We supply inspection equipment to wafer fabs and failure-analysis labs. We need the stand of a reflected-light microscope for 200 mm wafers, to carry our present viewing head, stage and objectives.

1. Volume: 600 a year. Works cost: at most EUR 4,000 without head, stage and objectives. Tooling: at most EUR 150,000.
2. Bench space: at most 400 wide, 730 deep and 480 mm high without the head. Two people must be able to lift it: at most 35 kg.
3. Stage: 9 kg loaded, its centre of mass up to 50 mm off the optical axis. It has four M5 screws on 128 x 106 mm, and the wafer lies 47 mm above its feet. To reach the whole wafer it needs 210 mm free behind the axis at wafer height.
4. Focus: at least 25 mm of travel, crossed in seconds, and a fine setting readable to 2 µm. Either hand must be able to work it. The stage must not sink. Users force controls against their stops; allow 2 N m.
5. The next wafer must come back to the same height without hitting an objective.
6. Objectives: six, M32 x 0.75, focused 60 mm below their shoulder, 1.2 kg together. Changing to the next takes at most 1 s, with no hand over the wafer.
7. Head: 6 kg, round dovetail 52 mm, 6.5 deep, 20° flank.
8. Light: brightfield and darkfield, from the 12 V 100 W G6.35 halogen lamps our customers stock. Brightness and aperture are set at the front. Slots: 11 x 37 mm for filter sliders, 36 x 6.5 mm for the analyzer.
9. Clean room: wiped with alcohol, no wear dust on the wafer, no blown air.
10. Mains 100–240 V through a C14 inlet, to IEC 61010-1. Nothing touched in use exceeds 50 °C; hotter surfaces carry a warning.
11. A transmitted-light version follows. Leave a well at least 50 mm across under the stage, and a place for one more control.
12. We machine and assemble in house. Foundries, forges, moulders, extruders, sheet-metal shops, gear cutters, spring makers, platers and board assemblers are within reach.

**Design reasoning**

Heights are above the bench; "behind" and "in front" are measured from the optical axis.

**Reaching every point of a 200 mm wafer**

1. *An open C.* A portal would need 400 mm between its legs for the wafer to scan sideways, and 400 is the whole width allowed. A C with one pillar behind the stage leaves the sides free. The pillar's face stands 236 mm behind the axis at its nearest point, draft included.

2. *Two aluminium castings.* Base and arm together come to about 20 kg in A356 (estimate). The same shapes in iron would weigh 2.7 times as much, 54 kg, against a limit of 35. Cast in one piece, the C would need a large, heavily cored mould. Split 88 mm above the bench, the base is cast sole up and the arm on its side. Four M8 bolts and two 6 mm dowels join them. The head puts 59 N x 0.17 m = 10 N m on the joint, measured from the front bolts.

3. *Sand moulds.* A metal die for a base 544 x 360 mm would take too much of the tooling money at 600 a year. The walls come out mostly at 10 to 16 mm, with draft and machining stock, which this frame can carry.

**Micrometres under a 9 kg stage**

4. *The stage moves, not the objectives.* Moving the nosepiece would lift less, but would put guides and rack above the wafer. Here they lie below it.

5. *Crossed rollers.* The guide stands 58.5 mm in front of the axis, so the stage loads it with 88 N x (58.5 + 50) mm = 9.5 N m. A plain dovetail needs play to move and sticks at small steps. Two preloaded rows of eight rollers between hardened rails 90 mm long have neither fault.

6. *Hand drive.* A motorised focus would add motor, brake, controller and collision protection, and the price speaks against it. Coaxial knobs on both flanks serve either hand. A coarse turn gives π x 0.8 x 20 x 24/95 = 12.7 mm, so the 29 mm stroke takes 2.3 turns. Four meshes of 14:47 inside the left coarse knob give 12.7 x (14/47)⁴ = 0.100 mm a fine turn. With 100 ticks, one tick is 1 µm. A friction reducer would be shorter, but can slip and lose its scale.

7. *Friction holds the height.* Stage and carrier weigh about 115 N, which is 115 x 0.0127/(2π) = 0.23 N m at the knob. Wave washers press the hubs on acetal with 69 N on the left and 44 N on the right. At a friction of 0.2 that gives 0.29 + 0.20 = 0.49 N m, without help from the two balance springs. The right brake is adjustable. Through the fine gears the load reaches their shaft as only 0.23/127 = 0.002 N m, which drag washers must hold.

8. *Hard gears where a hand can force them.* If someone grips both left knobs and pushes 2 N m against the stop, the last mesh carries 2/0.0094 = 213 N on teeth that overlap by 2.2 mm. That is 213/(2.2 x 0.4 x 0.35) = 690 MPa at the root, too much for brass. The three cluster pinions and the output gear are nitrided 42CrMo4; the cluster wheels, which see less, are of the same steel without the nitriding, since brass would be too weak for the third of them (point 4 of the check).

9. *A limit that still lets the stage down.* A ring on the left clamps a collar as the upper stop. One lug and pin allow 340° of knob, only 12 mm of stage. Two idler rings in series bring this to 3 x 340.4° = 1,021°, or 36 mm, more than the stroke.

**Six objectives without a hand over the wafer**

10. *A driven turret, tilted 15°.* The tilt lifts the idle objectives away from the wafer. A hand-turned turret is cheaper but breaks the brief. A 17 mm gear motor at 95 rpm drives through 54:26 and 60:20, giving 91°/s, or 0.66 s a step plus ramps.

11. *A click sets the station, not the motor.* A ball bearing on a leaf spring presses with 8.5 N into a 120° notch at 58.7 mm radius: 8.5 x tan 30° x 0.0587 = 0.29 N m. All objectives in one port would pull with 12 N x sin 15° x 0.046 m = 0.14 N m.

12. *Dust stays inside.* The bearing runs inside the turret's rim, and a shield and trough enclose the last gear mesh.

**100 W without a fan**

13. *Lamp low and outside.* The hood's top is 103 mm above the filament. With the lamp at the height of the light path, 393 mm, the hood would reach 496, over the limit. The lamp therefore sits at 248, and a duct with two mirrors lifts the beam by 145 mm.

14. *Convection.* The cast housing is ribbed and slotted, with a steel heat shield inside. The lamp chassis stands on 8 mm PEEK spacers to keep heat out of the frame. A bimetal switch opens at 110 °C.

15. *Light path.* Two of the lenses, the motorised iris, the filter guides and the reflector slide sit on one machined shelf in the arm. A lever on the iris would cost less, but could not be reached from the front. The reflector slide shifts 38 mm between half mirror and ring mirror.

**Making**

- Sand cast A356: base, arm, focus block, lamp housing. Gravity die cast: stage carrier, lamp hood.
- Moulded: front and saddle covers in flame-retardant ABS, whose shapes sheet cannot follow; knobs, rings, buttons, dial and roller cages. One mould serves the clamp and torque rings, and each knob mould both sides.
- Laser-cut sheet, flat or simply bent: the other covers, lamp chassis, heat shield, limit collar and idler rings. They need no dies.
- Turned and milled: 6061 for optics mounts, brass for slow bearings and the gears of little load, 303 for rods and the fine shaft, 42CrMo4 for the rack, the countershaft and the focus gears that a hand can force.
- Rails: 100Cr6, hardened and ground.
- Bought: bearings, rollers, motors, lenses, mirrors, lamp and holder, 15 V 150 W supply, inlet, switches, hot-surface signs, screws.

**Assembly**

1. Fit feet, dowels and cover pillars to the base, and tape the panel's wires into their channel.
2. Build the focus unit on the bench: slide, loaded roller cages, preload, countershaft, limit rings, gears, knobs, springs. Lower it into the base and bolt it from below.
3. Add panel board, stage carrier, front cover and saddle cover.
4. Build the nosepiece, locate it by its dowels and screw it under the arm. Set the optics on the shelf.
5. Bolt the arm on from below. Fit supply, control board and the main wiring.
6. Clamp the collector in the lamp chassis, centred on the filament's place, before the back plate hides its nut. Fit the back plate with duct, chassis and lamp. Add the rear cover, then the lamp housing with its hot-surface signs on.
7. Fit head seat, top cover and bottom plate. Level the stage pads and centre the iris.

**Check against the brief**

1. Cost and tooling: not costed; quotes must show EUR 4,000 and 150,000 kept before release. Sand castings, flat sheet, shared moulds and hand focus serve them.
2. Size: met, 360 x 658 x 430.5 mm within 400 x 730 x 480. Mass: 30 kg by design for at most 35, not shown until the parts are summed and weighed.
3. Stage: mounting and room met. Screws on 128 x 106, wafer height 47 over the pads, 236 mm free behind the axis (210 needed). Stiffness under the offset 9 kg: to be tested. A hose clip stands 19 mm high in the throat, so the plates of a lowered stage must stay in front of it. The buyer is to confirm this, or the clip must move.
4. Travel: met, 29 mm for 25. Scale: met, 1 µm a tick for 2; backlash to be tested. Holding: to be tested, since friction is an estimate. The 2 N m: not met until coarse tube and fine knobs are changed as below, then to be tested. The rack then takes 2 x 95/24/0.008 = 990 N, or 990/(10 x 0.8 x 0.48) = 258 MPa at the root, the drive wheel 2/0.006/(6 x 0.5 x 0.45) = 247 MPa, and the third cluster wheel 213 x 14/47/(2 x 0.4 x 0.35) = 227 MPa; brass bar may yield from about 170 MPa. From the right knob, the coarse tube's slots take 2/0.0055/1.9 = 191 MPa, so this brass tube must become steel. The countershaft's pinion takes 990/(10 x 0.8 x 0.32) = 387 MPa, and untempered C45 may yield from about 300 MPa. So rack, drive wheel, cluster wheels and countershaft are of quenched and tempered 42CrMo4, which is slower to cut but yields only from about 650 MPa, 650/387 = 1.7 times the highest of these. The last fine mesh takes more, 690 MPa (point 8), which is over those 650, so it relies on its nitrided skin. With the coarse knob held, 2/127 = 0.016 N m on the fine one loads it as much, and fingers give more: a clutch that slips below this must go between fine knobs and shaft. Tooth stress is an estimate, so all these teeth are still the ones to watch, the last fine mesh first, and to be tested with 2 N m on the left knobs at both ends of the travel; so is the grip of the steel cluster wheels on their pinions' knurls.
5. Return to height: way down met, 36 mm for a stroke of 29; repeatability, and whether the clamped collar stands 2 N m, to be tested. The limit stops the coarse knob only: the fine knob can still raise the stage past it, so the slide needs an adjustable stop of its own.
6. Objectives: ports and focus distance met, six M32 x 0.75 and 300 - 240 = 60 mm. Step time: to be tested, 0.66 s before ramps; so is whether the click can turn the gear motor back as it seats.
7. Head: dovetail met, 52 mm, 6.5 deep, 20°. The 6 kg hang on four M3 screws, 15 N each before any offset: to be tested.
8. Lamp, slots and front controls: met, G6.35, 11 x 37 and 36 x 6.5 mm, dial and keys. The dial's stops lie in a 9 mm potentiometer, not shown to stand 2 N m: it needs stronger ones outside. Darkfield gets only about 15% of the brightfield's light (estimate), as both share one lamp and path; the buyer has yet to say if that is enough.
9. No blown air: met. Dust and wiping: to be tested.
10. Inlet and supply range: met, C14 and 100–240 V. IEC 61010-1: to be tested. Lamphouse: about 70–75 °C in a 25 °C room (estimate). It is not touched in use, but is hotter than 50 °C. Parts that are touched: not shown to stay below that; filter sliders and mains switch are to be measured at full lamp power. Warning: met, a hot-surface sign on both flanks of the housing, in sight of a hand that reaches for the mains switch below.
11. Well: met, 58 mm at its narrowest. Control: met, a blind seat for a key, 24 mm across.

design.py (build123d, millimetres) builds the pieces and their assembly, and ends with product, the parts list, where each made piece names the folder of its shop programs. Its other words: bodies: what moves as one, the first standing still; joins: how the copies of a body hold; joints: a tree, each at 0 in the pose drawn; after: joints that move first; stops: copies that meet at the end of a range; loops: pins that close a linkage; couples: gears, screws, belts and cables; followers: pushed along until they touch; springs: their two ends; cables: drawn only; order: each copy with the way it comes from, and how far; show: about six seconds of the product at work; along: threaded on before the wire is fixed; beside: lies by the product; bends: pressed aside as the other moves; carries: the load of its use; yearly: how many are made in a year; spec: the ratings, loads, sizes and flows of such a product; drives: what moves each axis; tools: tool points with their payload; harnesses: wires and cables with their ends, holds and runs, cut to length. Part 1 of 7:

FILE: design.py
"""Stand of a reflected-light microscope for 200 mm wafers. The optical axis is x = y = 0; the operator sits at +x."""
from functools import cache
from math import acos, asin, atan2, cos, degrees, hypot, pi, radians, sin, sqrt, tan

from build123d import *


X, Y, Z = Vector(1, 0, 0), Vector(0, 1, 0), Vector(0, 0, 1)
CUT, KEEP = Mode.SUBTRACT, Mode.INTERSECT
SIDES = (-1, 1)


def polar(r, angle, *z):
    return (r * cos(radians(angle)), r * sin(radians(angle)), *z)


def pairs(*points):
    """Each point on the left and on the right of the machine."""
    return [(x, side * y, z) for x, y, z in points for side in SIDES]


# ---- Screws: coarse pitch, clearance drill, cap head
PITCH = {2: 0.4, 2.5: 0.45, 3: 0.5, 4: 0.7, 5: 0.8, 6: 1, 8: 1.25}
CLEAR = {2: 2.4, 2.5: 2.9, 3: 3.4, 4: 4.5, 5: 5.5, 6: 6.6, 8: 9}
CAP_HEAD = {2: 3.8, 2.5: 4.5, 3: 5.5, 4: 7, 5: 8.5, 6: 10, 8: 13}
CAP_KEY = {2: 1.5, 2.5: 2, 3: 2.5, 4: 3, 5: 4, 6: 5, 8: 6}
SMALL_KEY = {2: 1.3, 2.5: 1.5, 3: 2, 4: 2.5}
COUNTERBORE = {m: head + (0.5 if m < 4 else 1) for m, head in CAP_HEAD.items()}
PRESS, DOWEL_D, DOWEL_PLAY = 0.02, 6, 0.1  # a pin's hole is reamed under size; the other hole of a dowel takes the scatter of the pitch
PIN_D, PIN_L, PIN_SEAT, PIN_PLAY = 2, 6, 4, 0.02  # the pins that keep the objective on the axis fit closer

# ---- Castings and mouldings: machining stock, draft outside and in pockets, cast and moulded fillet, core print
STOCK, OUTER_DRAFT, DRAFT, CAST_R, RIB_R, PRINT_L = 3, 1, 1.5, 4, 0.6, 30
SHUT_OFF = 3  # lean of the front cover's skirt seams, where the halves of its mould meet

# ---- Frame: a C whose flanks step in twice toward the throat
REAR, TOP, SOLE, SEAM = -373, 430, 4, 0.4
HALF, MID_HALF, THROAT_HALF, STEP_R = 80, 70, 60, 3
STEP_X, MID_X, THROAT_X = -298, -258, -237
ARM_Z, GUSSET_Z, THROAT_Z = 357, 306, 287
PLINTH_Z, JOINT_Z, LEDGE_Z, COVER_Z, SADDLE_Z = 30, 88, 108, 151, 163
JOINT_X, SADDLE_END = -156, -84
GUSSET_TIP, THROAT_TIP, GUSSET_ANGLE = -106, -128, 30
NOSE_X, NOSE_R, NOSE_PAD_X, NOSE_PAD_D, NOSE_RIB = 77, 380, 60, 9, (9, 20, 63)
FRONT_R, PLINTH_HALF, FOOT_HALF = 150, 85, 81.4
PLINTH_APEX, PANEL_FOOT_APEX, PANEL_APEX, BROW_FOOT_APEX, BROW_APEX = 171, 166, 156, 143, 139.5
SKIRT_X, SKIRT_Z, PANEL_X = 48, 77, 120
WING_X, WING_R, WING_TOP_R, WING_REAR = -301, 180, 124, -349
WALL, CHANNEL_HALF, SHELF_Z, SILL_Z = 10, 64, 367, 112
ROOM_HALF, RIB_X, WELL_X, WELL_Z = 68, -147, 20, 16
BULKHEAD_X, REBATE_HALF, HEAD_PLATE_X = -318, 74.5, -60
COVER_WALL, LID_T, HEAD_PLATE_T, PANEL_T, VENT_T = 2.5, 2.5, 7, 2, 1
BACK_T, REAR_COVER_T, BOTTOM_T, BACK_Z = 4, 1.2, 2, 200
BACK_X = REAR + BACK_T
ARM_BOLTS = pairs((-342, 57, JOINT_Z), (-170, 57, JOINT_Z))
ARM_DOWELS = [(-322, -45, JOINT_Z), (-170, 30, JOINT_Z)]
LOCK_PLUG, HOSE_CLIP = (40, -81, 41), (-190, -26, SADDLE_Z)
RISERS, RISER_D = [(-344, 8, JOINT_Z), (-344, -25, JOINT_Z)], 25  # power and signal wires pass from base to pillar
FEET = pairs((WING_X, 162, SOLE), (125, 58, SOLE))
BRACKET_X, BRACKET_PAD_R, BRACKET_HALF = 56.5, 4.5, PLINTH_HALF + 2
BRACKET_SCREWS = [(BRACKET_X, 12), (BRACKET_X, 28), (139, 12)]
DECK_Z, SPOT_FACE_D, BLOCK_PAD = JOINT_Z - WALL, 15, (28, 116, 32, 60)
BOTTOM_PLATE = (-370, 28, 78)
BOTTOM_SCREWS = pairs(*[(x, 73.5, SOLE + BOTTOM_T) for x in (-355, -240, -120, 0)])
TOOLING_HOLES = pairs((-132, 20, LEDGE_Z), (-30, 55, LEDGE_Z))
SADDLE_SCREWS = pairs((-113, 38, SADDLE_Z))
FRONT_COVER_SCREWS = pairs((84, 57, COVER_Z))
LID_SCREWS = pairs((-64.5, 68, TOP), (-302, 49, TOP))
LID_PIN_HOLES = [(-156, -70, TOP), (-171, -70, TOP), (-175.5, -70, TOP), (-71, 70, TOP), (-310, 0, TOP), *pairs((-266, 58, TOP), (-303, 58, TOP))]
HEAD_PLATE_SCREWS = [(43, -68.5, TOP), (55, 68.5, TOP), *pairs((-39, 68.5, TOP))]
BACK_SCREWS = pairs((BACK_X, 69.5, 212), (BACK_X, 69.5, 355))
REAR_COVER_SCREWS = pairs((BACK_X, 69.5, 122), (BACK_X, 69.5, 190))
VENT_HALF, VENT_TOP = 52.5, TOP - 0.5
VENT_SCREWS = pairs((REAR, 35, 359))
SIDE_PANEL, PANEL_HOLE = (-222.5, -112, 360.5, 421.5), 8
FLANK_BORE, TARGET_ROD_BORE = 10, 6  # behind the side panel's holes; the smaller one steadies the target rod against a knock
SLIDE_COVER = (-82, 53)
PINHOLE_COVER = (-233, -201, 365, 417)
PINHOLE_SLOT, PINHOLE_H = (-222, -214), 32
PINHOLE_SCREWS = [(x, HALF, 391) for x in (-228.5, -205.5)]
FILTER_WINDOW = (-363, -336, 374, 416)
ANALYZER_SLOT = (-18, 18, 416, 422.5)
HEAD_RING_D, HEAD_RING_TOP, DOVETAIL_D, HEAD_SCREW_Z = 82, 7.5, 52, 427
DOVETAIL_FLOOR, DOVETAIL_LAND, DOVETAIL_LIP_D = 1, 0.5, 48  # the flank leans 20 degrees between two lands
DROP_IN_D, DROP_IN_Y, SCALLOP_D, SCALLOP_Y = DOVETAIL_D + 1, -4.5, 36, 10  # the head goes in on the clamp's side; the scallop parts the two lips
CLAMP_TIP_Y = DROP_IN_Y - DROP_IN_D / 2
KEY_GROOVE_W, KEY_GROOVE_DEPTH, KEY_GROOVE_R, HEAD_PIN_HOLE = 10, 5.5, 4, (4, 70.5, HEAD_PLATE_T)
HEAD_FLANGE_T, HEAD_RING_FIT, CLAMP_TURNS = 4.5, 0.03, 10
CLAMP_L, CLAMP_HEAD_D, CLAMP_KEY, CLAMP_SOCKET = 25, 4.8, 2.5, 2.5
CLAMP_SHOULDER = HEAD_RING_D / 2 - HEAD_RING_FIT + CLAMP_TIP_Y + CLAMP_TURNS * PITCH[4]
HEAD_RING_SCREWS = [polar(45.5, a, 0) for a in (45, 135, 225, 315)]

# ---- Stage carrier and focus slide
CARRIER_Z, CARRIER_L, CARRIER_W, CARRIER_FLANGE, CARRIER_H = 192, 158, 146, 9.5, 52
CARRIER_REAR, CARRIER_HALF = -82, 62
PADS, PAD_D, PAD_SINK, PAD_THREAD, PAD_L = pairs((-64, 53, 0), (64, 53, 0)), 16, 1.5, 10, 7.5
PAD_T, PAD_RECESS_D, PAD_RECESS = 2.5, 12.5, 0.3
PAD_PIN_HOLES = [polar(5, a, PAD_T - PAD_RECESS) for a in (30, 210)]
WELL_SEAT_Z, WELL_SPOT_D, WELL_PAD = -6, 6, (41.5, 51.5, -4, 4)
WELL_POSTS = [polar(36, a, WELL_SEAT_Z) for a in (65, 180, 295)]
CARRIER_HOLES = [([(74.5, 0, 0)], 6, CARRIER_FLANGE), ([(-75.5, 0, 0)], 5, 8), (pairs((72.5, 44, 0)), 4, 6)]  # places, diameter, depth
FINE_PITCH, RING_PITCH = 0.75, 1  # of the pads and bushes; of the setting rings
FOCUS_UP, FOCUS_DOWN = 1, 28
SLIDE_X, SLIDE_T, SLIDE_HALF, SLIDE_TOP = 53, 18, 45, 182
RAIL_T, RAIL_W, RAIL_L, RAIL_GAP, RAIL_HOLE_Y, RAIL_HOLES = 11, 10, 90, 1.6, 6, (-30, 0, 30)
FIXED_RAIL_Z, MOVING_RAIL_Z = 87, 100.5
ROLLER_D, ROLLER_L, ROLLER_PITCH, ROLLERS = 4, 3.8, 8, 8
ROLLER_Z = [(k - (ROLLERS - 1) / 2) * ROLLER_PITCH for k in range(ROLLERS)]
RAIL_X, RAIL_SEAT, SLIDE_FRONT = SLIDE_X + RAIL_T / 2, SLIDE_X + RAIL_T, SLIDE_X + SLIDE_T
CAGE_Y, CAGE_Z, CHEEK_Y = SLIDE_HALF + RAIL_GAP / 2, (FIXED_RAIL_Z + MOVING_RAIL_Z) / 2, SLIDE_HALF + RAIL_GAP
CAGE_STOP_Z, CAGE_STOP_L, CAGE_STOP_SCREW = MOVING_RAIL_Z + RAIL_L / 2, 36, 9
CAGE_T, CAGE_W, CAGE_L, CAGE_PLAY, CAGE_LIP_W, CAGE_MOUTH = 1.2, 9, 70, 0.2, 1.6, 4.9  # a roller is 5.5 over its corners
RAIL_END_Y, RAIL_END_T, RAIL_END_ROOM = 5, 0.8, 11
RAIL_ENDS = [(pairs((RAIL_X, y, z + end * RAIL_L / 2)), end * Z)  # a washer stops the rollers at both ends of the fixed rails, and under the moving ones
             for y, z, ends in ((CHEEK_Y + RAIL_END_Y, FIXED_RAIL_Z, SIDES), (SLIDE_HALF - RAIL_END_Y, MOVING_RAIL_Z, [-1])) for end in ends]
FOOT_HOLES = pairs((RAIL_X, SLIDE_HALF - RAIL_END_Y, WELL_Z))  # the moving rails' end screws dip into them
CARRIER_SCREWS = pairs((SLIDE_X, 18, 158), (SLIDE_X, 18, 174))
BLOCK_REAR, BLOCK_FRONT, BLOCK_HALF, BLOCK_FOOT, BLOCK_TOP, RAIL_SEAT_Z = 25, 116, 64, 24, 132, 33
BLOCK_BOLTS = pairs((38, 52, WELL_Z), (106, 52, WELL_Z))
BLOCK_DOWELS = [(86, -52, WELL_Z), (72, 52, WELL_Z)]
SPRING_SEATS = pairs((38, 30, BLOCK_FOOT))
SPRING_L = CARRIER_Z - CARRIER_H - BLOCK_FOOT
SPRING_D, SPRING_WIRE, SPRING_FREE, ROD_D, ROD_BORE_L = 12, 1.2, 200, 8, 38
TRAVEL_PIN = (68.5, BLOCK_HALF - 1.5, 100)

# ---- Focus drive: 12.7 mm a coarse turn; four meshes of 47 : 14 give 0.1 mm a fine turn
KNOB_X, KNOB_Z = 97, 67
RING_D, COARSE_D, COARSE_TIP_D, FINE_D, CAP_D, SCALE_D, SCALE_TICKS = 67, 62, 56, 39, 34.5, 47, 100
RING_S, RING_L, COARSE_S, COARSE_L, FINE_S, FINE_L = 77, 12.5, 90, 30, 120.5, 22.5  # along the shaft, from the middle
RING_WEB, HUB_S, HUB_L, HUB_D, JOURNAL_D, SLEEVE_D, SLEEVE_S, SLEEVE_SEAT_S = 9, 91, 12, 48, 17, 20, 101.5, RING_S - 0.4  # a ring that is undone stops at the end of its thread
THRUST_D, THRUST_T, KEY_W, KEY_FLOOR = 34, 4, 4, 8.6
THRUST_S, RING_FACE = HUB_S - THRUST_T, RING_S + RING_WEB
HUB_FACE = HUB_S + HUB_L
HUB_NECK_D, HUB_NECK_L, HUB_WASHER_T = 32, 6, 1
HUB_RECESS = SLEEVE_S - HUB_WASHER_T - HUB_S
DRIVE_M, DRIVE_PINION, DRIVE_WHEEL, WHEEL_Y, WHEEL_W = 0.5, 24, 95, 12, 6
RACK_M, RACK_PINION, RACK_W, RACK_BELOW, RACK_ABOVE = 0.8, 20, 10, 4, 15  # teeth below and above the pinion
COUNTER_Z = KNOB_Z + DRIVE_M * (DRIVE_PINION + DRIVE_WHEEL) / 2
COUNTER_HALF, CARTRIDGE_D = 26, 24
RACK_X = KNOB_X - RACK_M * RACK_PINION / 2
RACK_SEAT, WHEEL_L, WHEEL_HUB_D, WHEEL_PIN_D, WHEEL_PIN_Z = SLIDE_FRONT - 1, 13, 20, 3, 9.5
RACK_SCREWS = [(SLIDE_FRONT, 0, COUNTER_Z + z) for z in (-2, 28)]
FINE_M, FINE_PINION, FINE_WHEEL, FINE_SHIFT = 0.4, 14, 47, 0.4
FINE_R = FINE_M * (FINE_PINION + FINE_WHEEL) / 2
GEAR_ANGLES, GEAR_STEP, GEAR_L, GEAR_W, GEAR_PIN_D, GEAR_PLAY = (0, 60, 120), 2.8, 7.5, 2, 2.5, 0.1
CLUSTER_BORE = GEAR_PIN_D + 0.05  # nitriding takes 0.01 of the play
CLUSTER_BOSS_D, CLUSTER_TEETH_Z = 4.5, GEAR_PLAY + 0.3  # a boss under the teeth keeps the second pinion off the output gear
YOKE_ANGLES, YOKE_T, YOKE_TANG_W, TANG_W, COARSE_TUBE_D, COARSE_TUBE_BORE = (210, 270), 2, 2, 3, 6.5, 4.5
KNOB_SCREWS = [polar(21.5, a) for a in (90, 210, 330)]
CAP_T, CAP_CATCH, CAP_BARB_Z, CAP_BARB_H, CAP_FLAT = 3, 0.31, 0.6, 0.9, 0.35
CLAMP_PLAY, CLAMP_WASHER_T, COLLAR_T, COLLAR_D, LUG_R, LUG_HALF = 0.2, 1, 1.5, 46.7, 27.25, 3
COLLAR_S = RING_FACE + CLAMP_PLAY + CLAMP_WASHER_T
IDLERS, IDLER_T, IDLER_PLAY, SKIRT_D, SKIRT_BORE, SKIRT_L = 2, 2.5, 0.1, 41.5, 39, 2  # each idler ring adds nearly a turn to the way down from the limit
IDLER_S = [COLLAR_S + COLLAR_T + IDLER_PLAY + k * (IDLER_T + IDLER_PLAY) for k in range(IDLERS + 1)]  # the last is the gear hub's shoulder
LIMIT_R, LIMIT_ANGLE, LIMIT_PIN_L, HUB_SHOULDER = 25, 270, 4, IDLER_S[-1] - HUB_S
LUG_ANGLE = degrees(asin((LUG_HALF + GEAR_PIN_D / 2) / LIMIT_R))  # from a limit pin to the middle of the lug that lies against it
BRAKE_D, BRAKE_SEAT, BRAKE_NOSE_D, COIL_CORE_D, COIL_ROOM = 28, 1.5, 19.8, 29, 10  # on the gear hub
COIL_R, COIL_WIRE, COILS, COIL_PITCH, COIL_PRELOAD = 18.5, 0.7, 10, 0.9, 120  # the limit spring; its preload is in degrees
COIL_Z, LEG_R, LEG_L, LEG_HOLE_D = 4.15, 1.2, 2.7, 1  # its start over the collar's back; bend and straight end of its legs
LEG_TIPS = [(COIL_R, LEG_R, COIL_Z - LEG_R - LEG_L), (COIL_R, -LEG_R, COIL_Z + COILS * COIL_PITCH + LEG_R + LEG_L)]  # in the collar and in the hub
COLLAR_TURN = Rot(0, 0, LIMIT_ANGLE + (IDLERS + 1) * LUG_ANGLE)
COLLAR_LEG_HOLE, HUB_LEG_HOLE = (*LEG_TIPS[0][:2], 0), (COLLAR_TURN * Pos(*LEG_TIPS[1][:2], HUB_L)).position
SHAFT_D, SHAFT_FLAT, FLAT_S, NUT_S, CRUSH_ANGLES = 4, 1.5, 126, 134, (100, 180, 260)
BUSH_THREAD, BUSH_L, BUSH_FLANGE, BUSH_BORE, TUBE_BORE = 14, 8, 1.4, 9.5, 7
BUSH_PIN_HOLES, BUSH_PIN_D, NUT_PIN_HOLES = pairs((0, 7.5, BUSH_FLANGE)), 1.5, pairs((0, 15.7, 0))
NUT_D, NUT_T, SPIGOT_D, SPIGOT_L = 35, 2, 28, 1.2
BRAKE_S, BRAKE_WASHER_S = COLLAR_S + COLLAR_T + NUT_T, HUB_S + BRAKE_SEAT - HUB_WASHER_T
SLEEVE_WINDOW = (-SLEEVE_D / 2, SLEEVE_D / 2, -SLEEVE_D / 2, -4, WHEEL_Y - 2, WHEEL_Y + 19)
SLEEVE_NOTCH = (-SLEEVE_D / 2, -6, -SLEEVE_D / 2, SLEEVE_D / 2, -RACK_W / 2 - 1.5, RACK_W / 2 + 1.5)
SLEEVE_KEYWAYS = [(end * RING_FACE, end * (HUB_S + KEY_W)) for end in SIDES]
BRIDGE_S, BRIDGE_D, BRIDGE_T, GEAR_PIN_L = HUB_FACE + 2 * GEAR_STEP + GEAR_L + 0.3, 30, 1.5, 20
GEAR_PIN_S, INPUT_W = BRIDGE_S + BRIDGE_T - GEAR_PIN_L, GEAR_W  # the input gear stays clear of the second wheel when a fine knob is pushed in
INPUT_S = BRIDGE_S - GEAR_PLAY - INPUT_W
BACKLASH = 0.08  # of the module, off each tooth

# ---- Front panel
BUTTON_Y, BUTTON_ZS, BUTTON_D, BUTTON_HOLE, BUTTON_L = 52, (54, 79), 15, 15.8, 13
BUTTON_FLANGE_D = 17.4
BOARD_T, PANEL_BOARD_X = 1.6, 134
SWITCH_X, SWITCH_H, STEMS, KEY_TRAVEL = PANEL_BOARD_X + BOARD_T, 3.5, (12, 8.5), 0.3
BUTTONS = [(SWITCH_X, side * BUTTON_Y, z) for z in BUTTON_ZS for side in SIDES]
PANEL_POSTS = [*pairs((BLOCK_FRONT, 34, 48)), *pairs((BLOCK_FRONT, 59, 92))]
DIAL_AT, DIAL_D, DIAL_H = (144.5, -52, 31), 40, 7
POT_SHAFT_D, POT_FLAT = 6, 1.5
PILOT_LAMP, PILOT_D = (-34, 93), 3
SPARE_KEY, SPARE_KEY_D, SPARE_KEY_SINK = (22, 59), 24, 0.4  # blind seat for the key of the transmitted-light version

# ---- Illuminator: collector, relay and aperture lens fill the iris; the field lens images it in the objective's pupil, and has field stop and target in its focal plane
BEAM_Z, LAMP_Z, LAMP_X = 393, 248, -422
FILTER_XS, POLARIZER_X, SLOT_W, SLOT_H, FILTER_D = (-174.5, -154.5), -70, 11, 37, 25
GUIDE_HALF, GUIDE_TOP, GUIDE_END, GUIDE_SOLE, GUIDE_SCREW_YS = 9.5, SLOT_H / 2 + 3.5, 28, 4.5, (-52, 20)
LENS_XS, LENS_D, LENS_FOOT_Y, HOLDER_T = (-275, -50), 30, 26, 10  # aperture and field lens
LENS_RIMS, LENS_SET = (3, 3, 5, 3), 1.5  # relay, aperture, field and collector lens; a holder is set along the beam
LENS_THREAD, LENS_PITCH, BARREL_THREAD, BARREL_PITCH, BARREL_BORE, BARREL_L = 31, 0.5, 28, 1, 24, 20.8  # the barrel's length puts the collector's focus on the filament
LENS_BORE, LENS_SEAT = LENS_D - 3, ((LENS_D + 0.1, 7), (LENS_THREAD - LENS_PITCH, 5.5), (LENS_THREAD, 4.5))  # seat, core and thread: diameter and depth
FILTER_SEAT, FILTER_T, COLLECTOR_SEAT = 3, 3, BARREL_L - LENS_SEAT[0][1]
RELAY_X = -343.5
RELAY_SCREWS = pairs((BULKHEAD_X, 36, BEAM_Z))
DUCT, DUCT_W, DUCT_WAY, DUCT_WEB, DUCT_RISE = 25, 40, 26, 2, BEAM_Z - LAMP_Z
DUCT_AT = Vector(BACK_X + DUCT / 2, 0, LAMP_Z + DUCT_WEB / 2)  # the beam rises midway between back plate and web
DUCT_SCREWS = pairs(*[(REAR, (DUCT_W + DUCT_WAY) / 4, z) for z in (296, 344)])
TARGET_X, TARGET_TRAVEL, TARGET_END = -128, 16, -98
TARGET_FOOT_Y, TARGET_POCKET, TARGET_H, TARGET_T, TARGET_WINDOW, RETICLE_SEAT = 42, 27, 24, 5, 11.5, (13.1, 1.2)
TARGET_BACK, TARGET_FACE, TARGET_TOP, TARGET_BORE, FIELD_STOP_T = -5, 2.6, 26, 16, 0.5
TARGET_ROD_SEAT = TARGET_TRAVEL - TARGET_POCKET
FIELD_STOP_SCREWS = pairs((TARGET_FACE, 24, 18), (TARGET_FACE, 24, -18))
REFLECTOR_TRAVEL, REFLECTOR_ROD, REFLECTOR_END = 38, (-6, 372.5), 100
GUIDE_BAR_X, GUIDE_BAR_Z, POST_Y, POST_T, POST_SCREW_X = 25, 373.5, 57, 6, 15
TRAP, TRAP_W, TRAP_H, TRAP_FOOT, TRAP_T = Pos(51, 0, SHELF_Z) * Rot(0, 0, 20), 36, 43, 13, 1
TRAP_HOLES = pairs((-8, 10, 0))
DETENT_SINK, DETENT_SEAT, DETENT_SPRING_L, DETENT_BORE, DETENT_SPRING_D, DETENT_WIRE = 0.5, 1.1, 6, 3.1, 2.8, 0.4
IRIS_X, CENTRING_Z = -203.5, 15
IRIS_BACK, IRIS_D, IRIS_T, IRIS_FLOOR, IRIS_FOOT_Y, FRAME_T = -207, 66, 9, 4.4, 54, 6.5
IRIS_BORE, IRIS_REGISTER, IRIS_COVER_T, IRIS_PILOT_D = 54, 1.15, 2, 11  # the register leaves the ring 0.1 of end float
BLADES, BLADE_T, BLADE_PITCH, PIVOT_R, DRIVE_PIN_R, APERTURE_D = 8, 0.1, 0.15, 17, 23, 14
BLADE_PIN_SEAT, BLADE_HOLE, BLADE_SLOT_R = 1.5 - PRESS, 1.56, DRIVE_PIN_R + 0.2
BLADE_ANGLES = [k * 360 / BLADES for k in range(BLADES)]
IRIS_M, IRIS_WHEEL, IRIS_PINION, IRIS_GEAR_W, IRIS_RING_Z, IRIS_SWING = 0.5, 104, 18, 2, 5.8, 5.3
RING_LAND_Z, BLADE_ROOM_D, TAIL_ROOM = IRIS_RING_Z - 0.05, 40, (14, 26.4, -3, 5.5)  # the ring runs on lands between the blades' tails
PIVOT_Z, PIVOT_L, DRIVE_PIN_L, PIN_POCKET, PIVOT_POCKET = 1, 6, 4, (5, 1.2), (2, 1.8)  # pins pass right through the blades, into pockets of this diameter and depth
IRIS_MOTOR = (0, -IRIS_M * (IRIS_WHEEL + IRIS_PINION) / 2)
IRIS_MOTOR_SCREWS = [(side * 10.5, IRIS_MOTOR[1], 0) for side in SIDES]
IRIS_COVER_SCREWS = [polar(30, a, IRIS_T) for a in (90, 222, 318)]
IRIS_FLAG = Rot(0, 0, 202.5) * Pos(DRIVE_PIN_R, 0, 0)  # a pin of the ring breaks the home sensor's beam when the iris is wide open
IRIS_SENSOR_H, IRIS_SENSOR_L, IRIS_SENSOR_HOLES = 5.5, 17, [(0, -5.5, 0), (0, -10, 0)]
IRIS_CLAMP_SCREWS = [polar(30, a, 0) for a in (55, 125)]  # above the pinhole slider's way
HOUSE_HALF, HOUSE_Z, HOUSE_TOP, HOUSE_APEX, HOUSE_FOOT_APEX, HOUSE_R, HOUSE_WALL = 66, 205, 290, -487, -474, 160, 4
HOOD_X, HOOD_HALF, HOOD_EAVE, HOOD_TOP, HOOD_PITCH = -439, 24, 333, 351, 35
ANGLE_X, ANGLE_L, ANGLE_H, ANGLE_FOOT, ANGLE_T = -410, 64, 34, 18, 1.5
HOOD_SCREWS = pairs(*[(ANGLE_X + end * 22, HOOD_HALF, 313) for end in SIDES])
ANGLE_SCREWS = pairs(*[(ANGLE_X + end * 14, 36, HOUSE_TOP) for end in SIDES])
HOUSE_SIDE_SCREW, HOUSE_FLOOR_SCREW = (-407, HOUSE_HALF, 263), (-400, -30, HOUSE_Z)
SIGN_SIDE, SIGN_T, HOT_SIGNS = 30, 0.2, pairs((-413, HOUSE_HALF, 230))  # on the flat of each flank, between ribs and stand
CHASSIS_T, CHASSIS_Z, CLINCH_HOLE = 2, HOUSE_Z + HOUSE_WALL, 5.4
LAMP_GAP, LAMP_WASHER_T, LAMP_SHIFT = 8, 2, 1  # the lamphouse touches the stand only through PEEK; collector and chassis each shift in their holes, for centring
CHASSIS_X, CHASSIS_SEATS = REAR - LAMP_GAP, pairs((REAR, 36, 270), (REAR, 18, 221))
CHASSIS_SCREWS = [(CHASSIS_X, y, z) for x, y, z in CHASSIS_SEATS]
BARREL_NUT_D, BARREL_NUT_T, BARREL_NUT_HOLES = 39, 4, pairs((0, 16.8, 0))
HEAT_SHIELD_T, HEAT_SHIELD_GAP, HEAT_SHIELD_HALF, HEAT_SHIELD_BACK, HEAT_SHIELD_HEM = 0.5, 6, 50, -458, 217
HEAT_SHIELD_TOP = HOUSE_TOP - HOUSE_WALL - HEAT_SHIELD_GAP
HEAT_SHIELD_HOLES = [(x, y, HEAT_SHIELD_TOP) for x, y, z in ANGLE_SCREWS]
CUT_OUT_AT, CUT_OUT_H, CUT_OUT_FOOT, CUT_OUT_TAB_Y = Vector(-415, 34, CHASSIS_Z + CHASSIS_T), 12, 0.6, 5
CUT_OUT_HOLES = [(end * 12, 0, 0) for end in SIDES]  # KSD301 bracket
SOCKET_STUDS = pairs((LAMP_X, 11, CHASSIS_Z + CHASSIS_T))
LAMP_GROMMET = (38, 230)

# ---- Nosepiece: its own frame has z along the turret's axis
TURRET_AT, TURRET_TILT, TURRET_D, PORTS, PORT_D, PORT_L, SHOULDER_Z = (-33.5, 0, 328), 15, 132, 6, 32, 5.5, 300
MOUNT_Z, BEAM_D, MOTOR_L, RIM_Z, RIM_GAP = 350, 30, 42, 3.4, 0.5
PORT_PITCH, PORT_DEPTH, SHOULDER_D = 0.75, 15, 37
PORT_CORE = ((PORT_D - PORT_PITCH) / 2, PORT_L + 2 * PORT_PITCH)
PORT_PROFILE = [(SHOULDER_D / 2, -STOCK), (SHOULDER_D / 2, 0), (PORT_D / 2, 0), (PORT_D / 2, PORT_L), (PORT_CORE[0], PORT_L), PORT_CORE, (BEAM_D / 2, PORT_CORE[1]), (BEAM_D / 2, PORT_DEPTH)]
NOSE = Pos(*TURRET_AT) * Rot(0, TURRET_TILT, 0)
RACE_BORE, RACE_D, RACE_W, RACE_Z = 107.95, 120.65, 6.35, -6  # thin-section bearing 4.25 x 4.75 x 0.25 inch
RACE_SHOULDER_R, RACE_LIP_R, RIM_BORE_R, RACE_RING_T, RACE_NIP = 56, 58.3, 64.5, 1.2, 0.15  # the bearing stands proud by more than its width may lack
RACE_SEAT_R = RACE_BORE / 2 - 0.02  # aluminium spigots leave the bearing's preload as it is, also when warm
RACE_SCREWS = [polar(62.3, 30 + 60 * k, RACE_Z + RACE_W) for k in range(6)]
TURRET_FLOOR, PLATE_Z, PLATE_TOP, HUB_GEAR_Z = -8.5, -8, -3, -16
NOSE_M, MOTOR_PINION, LAY_WHEEL, LAY_PINION, HUB_GEAR = 0.5, 26, 54, 20, 60
NOSE_GEAR_W, LAY_WHEEL_W, LAY_PINION_W, HUB_COLLAR = 4, 3, 4.5, 3
MOTOR_SHAFT_D, MOTOR_FLAT, PINION_HUB_L = 3, 1, 4  # of both gear motors
LAY_X = -NOSE_M * (LAY_PINION + HUB_GEAR) / 2
WEB_ANGLES = [30 + k * 360 / PORTS for k in range(PORTS)]
RACE_PINS = [polar(62.3, a, RACE_Z + RACE_W) for a in (15, 195)]
CLICK_ANGLE, CLICK_DEPTH, TRACK_W, TRACK_H = 300, 1.2, 1.9, 3.2  # a roller runs on the race ring's track, outside the ports
CLICK_ROLLER_D, CLICK_ROLLER_W, CLICK_AXLE_D = 7, 3, 3  # a 683 ball bearing
CLICK_R, CLICK_Z = RACE_LIP_R + TRACK_W - CLICK_ROLLER_W / 2, RACE_Z + RACE_W + TRACK_H - CLICK_DEPTH + CLICK_ROLLER_D / 2 / sin(radians(60))
CLICK_T, CLICK_W, CLICK_L, CLICK_HEEL, CLICK_PINS, CLICK_SKEW = 0.7, 8, 30, 18, (4, 15), 25  # the leaf, from its bend; it lies along a chord of the track
CLICK_SLOPE, CLICK_PRELOAD, CLICK_BEND_R = 2, 3, 3  # it is bent further than it sits, and presses with 8.5 N in a notch
FORK_NOSE, FORK_STEP, FORK_TAIL, FORK_H, FORK_SEAT, FORK_SLOT, FORK_SCREW = -2.5, 4, 10.5, 4.8, 1, (4.6, 3.5), (7.5, 1.6)  # from the roller's axis
FORK_ON_LEAF = Rot(0, CLICK_SLOPE, 0) * Pos(-CLICK_L, 0, CLICK_T + FORK_SEAT) * Rot(0, 0, -CLICK_SKEW)
CLICK_AT = Pos(*polar(CLICK_R, CLICK_ANGLE, CLICK_Z)) * Rot(0, 0, CLICK_ANGLE - 90) * Rot(180, 0, 0)
CLICK = CLICK_AT * Rot(0, 0, CLICK_SKEW) * Pos(-FORK_ON_LEAF.position)  # the leaf's seat under the body
CLICK_ROOM, FORK_ROOM, FORK_ROOM_Z = (2 - CLICK_L, CLICK_HEEL + 1, -4.7, 4.7, 3.2), (-4.5, FORK_TAIL + 2, -4.7, 4.7, 3.2), 12.2
CLICK_SCREW, LEAF_HOLE_D = sum(CLICK_PINS) / 2, 2.7
CLICK_THREAD, *CLICK_PIN_HOLES = [tuple((CLICK * Pos(x, 0, 0)).position) for x in (CLICK_SCREW, *CLICK_PINS)]
NOTCH_ANGLES = [CLICK_ANGLE + k * 360 / PORTS for k in range(PORTS)]
SHIELD_R, SHIELD_BORE, SHIELD_LOBE, SHIELD_POCKET, SHIELD_H = 21, 32.4, 15, (12.5, 5.2), 6
SHIELD_SCREWS = [polar(18.6, side * 60, PLATE_TOP) for side in SIDES]
STATION_R, HOME_R, SENSOR_R, SENSOR_WINDOW, MAGNET_SEAT = 40, 32, 33, (-4.5, 10, -5, 5), (3.05, 2)
MAGNETS = [*[polar(STATION_R, a, TURRET_FLOOR) for a in WEB_ANGLES], polar(HOME_R, 270, TURRET_FLOOR)]  # six stations and home
SENSOR = Rot(0, 0, 270) * Pos(SENSOR_R, 0, PLATE_TOP)
SENSOR_HOLES = pairs((2, 10, 0))
PLATE_SCREWS = [polar(48.3, a, PLATE_Z) for a in (60, 180, 300)]
MOTOR_SCREWS = pairs((0, 5.5, PLATE_TOP))
NOSE_SCREWS = pairs((8, 38, MOUNT_Z), (-42, 46, MOUNT_Z))
NOSE_DOWELS, NOSE_DOWEL_D, NOSE_DOWEL_L = pairs((-15, 49, MOUNT_Z)), 4, 12
BAFFLE_X, BAFFLE_R, TONGUE_W, TONGUE_H, GUTTER_W, GUTTER_H, GUTTER_SWEEP = 35, 23, 2, 1.4, 5, 2, 140  # a wall round the beam shuts the gear room off; its tongue dips into a gutter of the motor plate
NOSE_CABLE, MOTOR_LEAD_R, MOTOR_LEAD_ANGLE = (-58, -34), 10.1, 305
NOSE_CABLE_BORE = (12, 14)
LEAD_BUSH_D, LEAD_FLANGE_SEAT, HUB_SEAT_D, HUB_BORE = 4.8, (6.6, 0.8), 26.5, 24
MOTOR_TIE_Z = PLATE_Z - 22
DIC_ANGLE, DIC_REACH, DIC_W, DIC_Z, DIC_TOP, DIC_SLOT_Z, DIC_SLOT_H = 45, 49, 36, 320, 338, 328, 8

# ---- Electrics
SUPPLY_AT = (-243, 0, JOINT_Z - WALL)
SUPPLY_EARS = pairs((-45, 54, 0), (45, 54, 0))
BOARD_AT, BOARD_L, BOARD_W = (-68, 0, 86), 124, 104
BOARD_HOLES = pairs((-57, 47, 0), (57, 47, 0))
HEADERS, PANEL_HEADER = {"J1": (-40, -5), "J2": (-40, -28), "J3": (-40, 25), "J4": (52, 0)}, (0, 50)  # on the control board; on the panel board
LAMP_HEADER_PEGS = [(HEADERS["J2"][0] + side * 6.17, HEADERS["J2"][1] - 3.18, 0) for side in SIDES]  # Molex Mega-Fit
INLET_AT, MAINS_SWITCH_AT = (BACK_X - REAR_COVER_T, 35, 148), (BACK_X - REAR_COVER_T, 0, 148)
EARTH_SEATS = [(-351, 41, DECK_Z), (-335, 41, DECK_Z), (-310, 57, DECK_Z)]  # a screw each for the earth wires of inlet, rear cover and supply
COVER_EARTH_AT, MAINS_TIE = (BACK_X, -24, 150), (-350, 34, SILL_Z)
TIE_H, BASE_TIE_XS, BASE_TIE_Z, RISER_TIE_Z, BENCH_TIE_Z = 4, (-185, -305), 35, 62, 421.5
WEB_TIES, WEB_WINDOW_ZS, WEB_WINDOW_HALF = [(48, 170), (-48, 170), (-15, 255)], (175, 300), 25
CONNECTOR, CONNECTOR_L, CORD_D = Pos(187, 42, 10) * Rot(0, 0, 60), 64, 7
ADAPTER, ADAPTER_SLEEVE, LEAD_D = Pos(257, -39, 15) * Rot(0, 0, 122), 14, 3.5
ADAPTER_PLUG, ADAPTER_PLUG_L = Pos(-20, 120, 5), 30


# ================================================================ Features
def stand(at, along=Z, x_dir=None):
    """The place whose z runs along a direction."""
    return Location(Plane(origin=at, z_dir=along, x_dir=x_dir or (Y if abs(Vector(along).X) > 0.99 else X - Vector(along) * Vector(along).X)))


def moved(points, by):
    return [tuple(Vector(p) + by) for p in points]


def level(z):
    return Plane.XY.offset(z)


def side_view(y):
    """A sketch plane with x and z as its axes; it extrudes toward -y."""
    return Plane.XZ.offset(-y)


def outline(points):
    """A closed outline: (u, v) is a corner, (u, v, r) a rounded one, and (u, v, "arc") a point on an arc between its neighbours."""
    corner = lambda k: points[k % len(points)][:2]
    edges = [Edge.make_three_point_arc(corner(k - 1), corner(k), corner(k + 1)) if p[-1] == "arc" else Edge.make_line(corner(k), corner(k + 1))
             for k, p in enumerate(points) if points[(k + 1) % len(points)][-1] != "arc"]
    with BuildSketch() as sketch:
        add(Face(Wire(edges)))
        for u, v, r in (p for p in points if len(p) == 3 and p[2] not in ("arc", 0)):
            fillet(sketch.vertices().sort_by_distance((u, v, 0))[0], r)
    return sketch.sketch


def oblong(u0, u1, v0, v1, r=0):
    return [(u0, v0, r), (u1, v0, r), (u1, v1, r), (u0, v1, r)]


def both_sides(points):
    """An outline from its half at v > 0."""
    return [*points, *[(p[0], -p[1], *p[2:]) for p in reversed(points) if p[1]]]


def left_and_right(half):
    """An outline from its half at u > 0."""
    return half + [(-p[0], *p[1:]) for p in reversed(half)]


def bowed(back, half, apex, radius, corner, back_corner=0):
    """A plan that is square at one end and an arc at the other."""
    sag = (radius - sqrt(radius**2 - half**2)) * (1 if apex > back else -1)
    return both_sides([(back, half, back_corner), (apex - sag, half, corner), (apex, 0, "arc")])


def prism(plane, shape, depth, mode=Mode.ADD):
    extrude(plane * (outline(shape) if isinstance(shape, list) else shape), abs(depth), dir=plane.z_dir * (1 if depth > 0 else -1), mode=mode)


def drafted(low, z0, high, z1, edge=0):
    """A solid between two plans, with its upper edges rounded."""
    with BuildPart() as part:
        loft([level(z0) * outline(low), level(z1) * outline(high)], ruled=True)
        if edge:
            fillet(part.faces().sort_by(Axis.Z)[-1].edges(), edge)
    return part.part


def lean(height, angle=OUTER_DRAFT):
    """How far a drafted wall leans over its height."""
    return height * tan(radians(angle))


def tapered(plans, z0, z1, angle=DRAFT, mode=Mode.ADD, frame=Plane.XY, edge=0):
    """Pads, ribs or pockets that narrow from z0 to z1, where their edges may be rounded."""
    root, solids = frame.offset(z0), []
    for plan in plans:
        with BuildPart(mode=Mode.PRIVATE) as one:
            prism(root, plan, z1 - z0)
            draft([face for face in one.faces() if abs(face.normal_at().dot(root.z_dir)) < 0.5], root if z1 > z0 else root.reverse(), angle)
            if edge:
                fillet(one.faces().sort_by(root.location.z_axis)[-1 if z1 > z0 else 0].edges(), edge)
        solids.append(one.part)
    add(solids, mode=mode)


def cored(x0, x1, y0, y1, mouth, floor, r, floor_r=0):
    """A cast pocket that narrows from its mouth to its floor."""
    with BuildPart() as pocket:
        tapered([oblong(x0, x1, y0, y1, r)], mouth, floor, edge=floor_r)
    return pocket.part


def block(x0, x1, y0, y1, z0, z1, mode=Mode.ADD):
    with Locations(((x0 + x1) / 2, (y0 + y1) / 2, (z0 + z1) / 2)):
        Box(abs(x1 - x0), abs(y1 - y0), abs(z1 - z0), mode=mode)


def turned(profile, mode=Mode.ADD):
    """Revolves (r, z) points about z."""
    revolve(Plane.XZ * outline(profile), Axis.Z, mode=mode)


def bosses(places, along, d, length, mode=Mode.ADD):
    with Locations(*[stand(p, along) for p in places]):
        Cylinder(d / 2, length, align=(Align.CENTER, Align.CENTER, Align.MIN), mode=mode)


def cones(places, along, d0, d1, length, mode=Mode.ADD):
    with Locations(*[stand(p, along) for p in places]):
        Cone(d0 / 2, d1 / 2, length, align=(Align.CENTER, Align.CENTER, Align.MIN), mode=mode)


def cast_bosses(tops, along, d, length, mode=Mode.ADD):
    """Bosses with draft and a fillet at the root, which lies 'length' from the top."""
    root = d / 2 + lean(length, 2)
    with BuildPart(mode=Mode.PRIVATE) as boss:
        turned([(0, 0), (d / 2, 0), (root, length, 3), (root + 3.5, length), (root + 3.5, length + 1), (0, length + 1)])
    add([stand(p, along) * boss.part for p in tops], mode=mode)


def disc(d, z0, z1, mode=Mode.ADD):
    bosses([(0, 0, z0)], Z, d, z1 - z0, mode)


def drilled(places, along, d, depth):
    bosses(places, along, d, depth, CUT)


def tapped(places, along, m, depth):
    """Blind threads, with the core hole three pitches deeper."""
    drilled(places, along, m - PITCH[m], depth + 3 * PITCH[m])
    drilled(places, along, m, depth)


def pilot(d):
    """The drill that goes before a reamer."""
    return round(d - (0.1 if d < 5 else 0.2), 1)


def reamed(places, along, d, depth):
    """Blind H7 holes, with the drill 1 deeper."""
    drilled(places, along, pilot(d), depth + 1)
    drilled(places, along, d, depth)


def counterbored(places, along, m, depth, sink):
    drilled(places, along, CLEAR[m], depth)
    drilled(places, along, COUNTERBORE[m], sink)


def countersunk(places, along, m, depth):
    """Seats for ISO 10642 heads."""
    drilled(places, along, CLEAR[m], depth)
    cones(places, along, 2.24 * m, m, 0.62 * m, CUT)

def toothed(module, teeth, shift=0):
    """Involute spur teeth of 20 degrees; one tooth points along +x."""
    pitch_r = module * teeth / 2
    base_r, root_r, tip_r = pitch_r * cos(radians(20)), pitch_r - module * (1.25 - shift), pitch_r + module * (1 + shift)
    roll = lambda r: tan(acos(base_r / r)) - acos(base_r / r)
    half = lambda r: degrees((pi / 2 + 2 * shift * tan(radians(20)) - BACKLASH) / teeth + roll(pitch_r) - roll(max(r, base_r)))
    low_r = max(base_r, root_r)
    flank = [(root_r,)] * (low_r > root_r) + [(low_r,), ((low_r + tip_r) / 2, "arc"), (tip_r,)]
    return outline([(*polar(r, k * 360 / teeth + side * half(r)), *arc) for k in range(teeth) for side in SIDES for r, *arc in flank[::-side]])


def meshed(turn, teeth, toward, mate_teeth):
    """The turn at which a gear meshes with one that stands at 'turn'; 'toward' is the direction from that one to it."""
    return toward + 180 - (180 - teeth * (toward - turn)) / mate_teeth


def fluted(d, count, flute_d, depth, z0, z1, taper):
    """Finger flutes round a knob whose radius falls by 'taper' from z0 to z1."""
    with BuildPart(mode=Mode.PRIVATE) as flute:
        cones([(d / 2 + flute_d / 2 - depth, 0, z0)], Z, flute_d, flute_d + 2 * taper, z1 - z0)
    add([Rot(0, 0, (k + 0.5) * 360 / count) * flute.part for k in range(count)], mode=CUT)


def threaded_end(d, pitch, tip, shoulder):
    """The profile of an outside thread, from its chamfered tip to the relief at its shoulder."""
    way, root = (1 if shoulder > tip else -1), d / 2 - 0.7 * pitch
    relief = shoulder - way * 2 * pitch
    return [(root, tip), (d / 2, tip + way * 0.7 * pitch), (d / 2, relief), (root, relief), (root, shoulder)]


def d_shape(d, flat, corner=0):
    """A round with one flat, 'flat' from the axis."""
    half = sqrt(d * d / 4 - flat * flat)
    return [(flat, half, corner), (-d / 2, 0, "arc"), (flat, -half, corner)]


def keyway(width, v0, v1):
    """What an end mill leaves between two places of its middle."""
    r, (low, high) = width / 2, sorted((v0, v1))
    return [(-r, low), (0, low - r, "arc"), (r, low), (r, high), (0, high + r, "arc"), (-r, high)]


def bent_angle(u, v, leg_u, leg_v, t):
    """The section of a sheet bent square at (u, v), with an inside radius of one thickness."""
    du, dv = (t if leg_u > 0 else -t), (t if leg_v > 0 else -t)
    return [(u, v, 2 * t), (u + leg_u, v), (u + leg_u, v + dv), (u + du, v + dv, t), (u + du, v + leg_v), (u, v + leg_v)]


def slider_slot(x):
    return oblong(x - SLOT_W / 2, x + SLOT_W / 2, BEAM_Z - SLOT_H / 2, BEAM_Z + SLOT_H / 2, 2)


# ================================================================ Frame and covers
BASE_PARTING = SOLE - STOCK
SADDLE_PILLAR_L = 55
SADDLE_SEATS = moved(SADDLE_SCREWS, -Z * (COVER_WALL + SADDLE_PILLAR_L))
BOARD_SEATS = moved(BOARD_HOLES, Vector(BOARD_AT))
DECK_SEATS = [*moved(SUPPLY_EARS, Vector(SUPPLY_AT)), *EARTH_SEATS]


def skirt_seam(x, z, middle):
    """A point of a leaning seam between base and front cover, which passes x at the height 'middle'."""
    return x + lean(middle - z, SHUT_OFF), z


def bracket_screws(side):
    return [(x, side * BRACKET_HALF, z) for x, z in BRACKET_SCREWS]


def bracket_pads(x, z):
    """Seats of the hold-down brackets on both flanks, from the sole up round the screw at (x, z)."""
    r, foot = BRACKET_PAD_R, BRACKET_PAD_R + lean(z)
    with BuildPart() as pads:
        prism(side_view(BRACKET_HALF + 1), [(x - foot, BASE_PARTING), (x + foot, BASE_PARTING), (x + r, z + r, r - 0.1), (x - r, z + r, r - 0.1)], 2 * BRACKET_HALF + 2)
        prism(Plane.YZ, left_and_right([(BRACKET_HALF, 0), (BRACKET_HALF - lean(2 * z), 2 * z)]), PLINTH_APEX, KEEP)
    return pads.part


@cache
def base_form():
    """The pattern: parted at the sole, with stock on sole, arm joint, pads and bosses."""
    floor, back, toe = WELL_Z - 2, WING_REAR - WING_X, skirt_seam(PANEL_X, PLINTH_Z, SKIRT_Z)
    sole, shoulder = ((PLINTH_HALF + lean(PLINTH_Z - z), z) for z in (BASE_PARTING, PLINTH_Z - 1.3))
    with BuildPart() as bow:
        tapered([bowed(PANEL_X - 10, sole[0], PLINTH_APEX + 0.4, FRONT_R, 8)], BASE_PARTING, PLINTH_Z, OUTER_DRAFT, edge=STEP_R)
        split(bisect_by=Plane.YZ.offset(toe[0]))
        add(bracket_pads(*BRACKET_SCREWS[2]))
        fillet([e for e in bow.edges(Select.NEW) if e.center().Z > SOLE], 1.2)
    with BuildPart() as wing:
        turned([(0, BASE_PARTING), (WING_R + 0.2, BASE_PARTING), (WING_R - 1.5, PLINTH_Z - 2, 6), (WING_TOP_R + 1, JOINT_Z - 2.2, 8), (0, JOINT_Z - 2.2)])
        prism(side_view(200), [(back, 0), (back + 1.6, 90), (-200, 90), (-200, 0)], 400, CUT)
        fillet([e for e in wing.faces().filter_by(GeomType.PLANE).sort_by(Axis.X)[0].edges() if e.center().Z > SOLE + 1], 3)
    with BuildPart() as body:
        prism(Plane.YZ.offset(toe[0]), left_and_right([sole, (*shoulder, CAST_R), (FOOT_HALF, PLINTH_Z + 1.3, STEP_R), (HALF, LEDGE_Z)]), REAR - 5 - toe[0])
        prism(side_view(90), [(REAR - 5, 0), (REAR - 1.3, 0), (REAR + 0.4, LEDGE_Z), (REAR - 5, LEDGE_Z)], 180, CUT)
        fillet([e for e in body.faces().sort_by(Axis.X)[0].edges() if abs(e.center().Y) > 1], STEP_R)
        with Locations((WING_X, 0, 0)):
            add(wing.part)
        fillet([e for e in body.edges(Select.NEW) if e.center().Z > SOLE], 2)
        add(bracket_pads(*BRACKET_SCREWS[1]))
        fillet([e for e in body.edges(Select.NEW) if e.center().Z > SOLE], 1.2)
        prism(side_view(90), [(REAR - 5, JOINT_Z + STOCK), (JOINT_X - STOCK, JOINT_Z + STOCK, 3), (JOINT_X - 2, LEDGE_Z), (REAR - 5, LEDGE_Z)], 180, CUT)
        prism(side_view(90), [skirt_seam(SKIRT_X, LEDGE_Z, JOINT_Z), (*skirt_seam(SKIRT_X, SKIRT_Z, JOINT_Z), 3), (PANEL_X, SKIRT_Z), toe, (PANEL_APEX, LEDGE_Z)], 180, CUT)
        fillet(body.edges().filter_by(Axis.X).group_by(Axis.Z)[-1], 4)
    with BuildPart() as well:  # of the focus unit
        add(drafted(bowed(WELL_X + 2, ROOM_HALF - 2, PLINTH_APEX - 18, FRONT_R, 8, CAST_R), floor, bowed(WELL_X, ROOM_HALF, PLINTH_APEX - 16, FRONT_R, 8, CAST_R), LEDGE_Z))
        fillet(well.faces().sort_by(Axis.Z)[0].edges(), 3)
        x0, x1, y0, y1 = BLOCK_PAD
        tapered([oblong(x0, x1, side * y0, side * y1, 9) for side in SIDES], floor, WELL_Z + 2, 10, CUT)
        fillet([e for pad in well.faces().sort_by(Axis.Z)[0].inner_wires() for e in pad.edges()], 2)
    with BuildPart() as part:
        add([body.part, bow.part])
        add(well.part, mode=CUT)
        add(cored(WELL_X + 2, 135, -12, 12, floor + 4, 9, 4, 3), mode=CUT)  # channel for the panel's wires
        prism(side_view(90), [(KNOB_X - 14, KNOB_Z - 14, 13), (KNOB_X + 14, KNOB_Z - 14, 13), (KNOB_X + 15, SKIRT_Z + 1), (KNOB_X - 15, SKIRT_Z + 1)], 180, CUT)  # the focus unit drops in here
    return part.part


@cache
def base_rooms():
    """What the cores leave hollow"""
    ceiling, foot = DECK_Z + 2, FEET[1][1]
    hollow = lambda end, far: [(end * 3, FOOT_HALF, 6), (far, FOOT_HALF, 6), (far, 190), (end * 14, 190), (end * 14, foot - 9, 10), (end * 3, foot - 20, 10)]
    with BuildPart() as wing_rooms:  # two in each wing, with a rib out to its foot
        for plan, edge in ((hollow(-1, WING_REAR - WING_X + WALL), 3), (hollow(1, 135), 2.5)):
            with BuildPart():
                turned([(0, BASE_PARTING), (WING_R - WALL, BASE_PARTING), (WING_R - WALL - 1, PLINTH_Z - 6, CAST_R), (WING_TOP_R - 5, DECK_Z, CAST_R), (0, DECK_Z)])
                tapered([plan], 0, ceiling, mode=KEEP)
                fillet([e for e in edges() if e.center().Z > SOLE], edge)
        mirror(about=Plane.XZ)
    with BuildPart() as rooms:  # for the supply and the control board; the wires pass an arch in the rib and a notch under the well's wall
        add(cored(REAR + WALL, RIB_X - 4, -ROOM_HALF, ROOM_HALF, BASE_PARTING, ceiling, 8, CAST_R))
        add(cored(RIB_X + 4, WELL_X - WALL, -ROOM_HALF, ROOM_HALF, BASE_PARTING, LEDGE_Z - WALL, 8, CAST_R))
        prism(Plane.YZ.offset(RIB_X - 10), [(-46, BASE_PARTING), (46, BASE_PARTING), (44, 55, 8), (-44, 55, 8)], 20)
        prism(Plane.YZ, [(-13, BASE_PARTING), (13, BASE_PARTING), (12, 26, 3), (-12, 26, 3)], WELL_X + 6)
        prism(side_view(20), [(WELL_X + 6, 0), (WELL_X + 5, 30), (WELL_X + 7, 30)], 40, CUT)
        cast_bosses(moved(BOARD_SEATS, -Z * 2), Z, 7.5, LEDGE_Z - WALL + 2 - BOARD_AT[2], CUT)
        cast_bosses(moved(DECK_SEATS + moved(ARM_BOLTS, -Z * WALL), -Z * 2), Z, SPOT_FACE_D - 2, 4, CUT)
        add(cored(PLINTH_APEX - 14, PLINTH_APEX + 10, -34, 34, BASE_PARTING, 13, 4, 2))  # finger grip
        with Locations((WING_X, 0, 0)):
            add(wing_rooms.part)
    return rooms.part


@cache
def base_casting():
    with BuildPart() as part:
        add(base_form())
        add(base_rooms(), mode=CUT)
    return part.part


def make_base():
    with BuildPart() as part:
        add(base_casting())
        block(REAR - 5, PLINTH_APEX + 5, -200, 200, 0, SOLE, CUT)
        block(REAR - 5, JOINT_X, -90, 90, JOINT_Z, LEDGE_Z, CUT)
        block(*BLOCK_PAD[:2], -BLOCK_PAD[3], BLOCK_PAD[3], WELL_Z, WELL_Z + STOCK, CUT)
        drilled(SADDLE_SEATS, Z, SPOT_FACE_D, STOCK)
        drilled(BOARD_SEATS + DECK_SEATS + moved(ARM_BOLTS, -Z * WALL), -Z, SPOT_FACE_D, STOCK)
        prism(level(SOLE), oblong(BOTTOM_PLATE[0] - SEAM, BOTTOM_PLATE[1] + SEAM, -BOTTOM_PLATE[2] - SEAM, BOTTOM_PLATE[2] + SEAM, 6 + SEAM), BOTTOM_T, CUT)
        drilled(RISERS, -Z, RISER_D, WALL + 1)
        drilled(ARM_BOLTS, -Z, CLEAR[8], WALL + 1)
        drilled(TOOLING_HOLES, -Z, CLEAR[6], WALL + 1)
        drilled(ARM_DOWELS + BLOCK_DOWELS, -Z, DOWEL_D - PRESS, WELL_Z - SOLE)
        counterbored(moved(BLOCK_BOLTS, Z * (SOLE - WELL_Z)), Z, 6, WELL_Z - SOLE, 6.5)
        drilled(SADDLE_SEATS, -Z, 3, WALL)
        tapped(BOARD_SEATS, Z, 3, 8)
        tapped(BOTTOM_SCREWS, Z, 4, 8)
        drilled(DECK_SEATS, Z, 4, WALL + 1)
        drilled(moved([LOCK_PLUG], -Y * 2), Y, 8, 20)  # M8, shut by a plug
        for side in SIDES:
            tapped(bracket_screws(side), -side * Y, 3, 8)
    return part.part
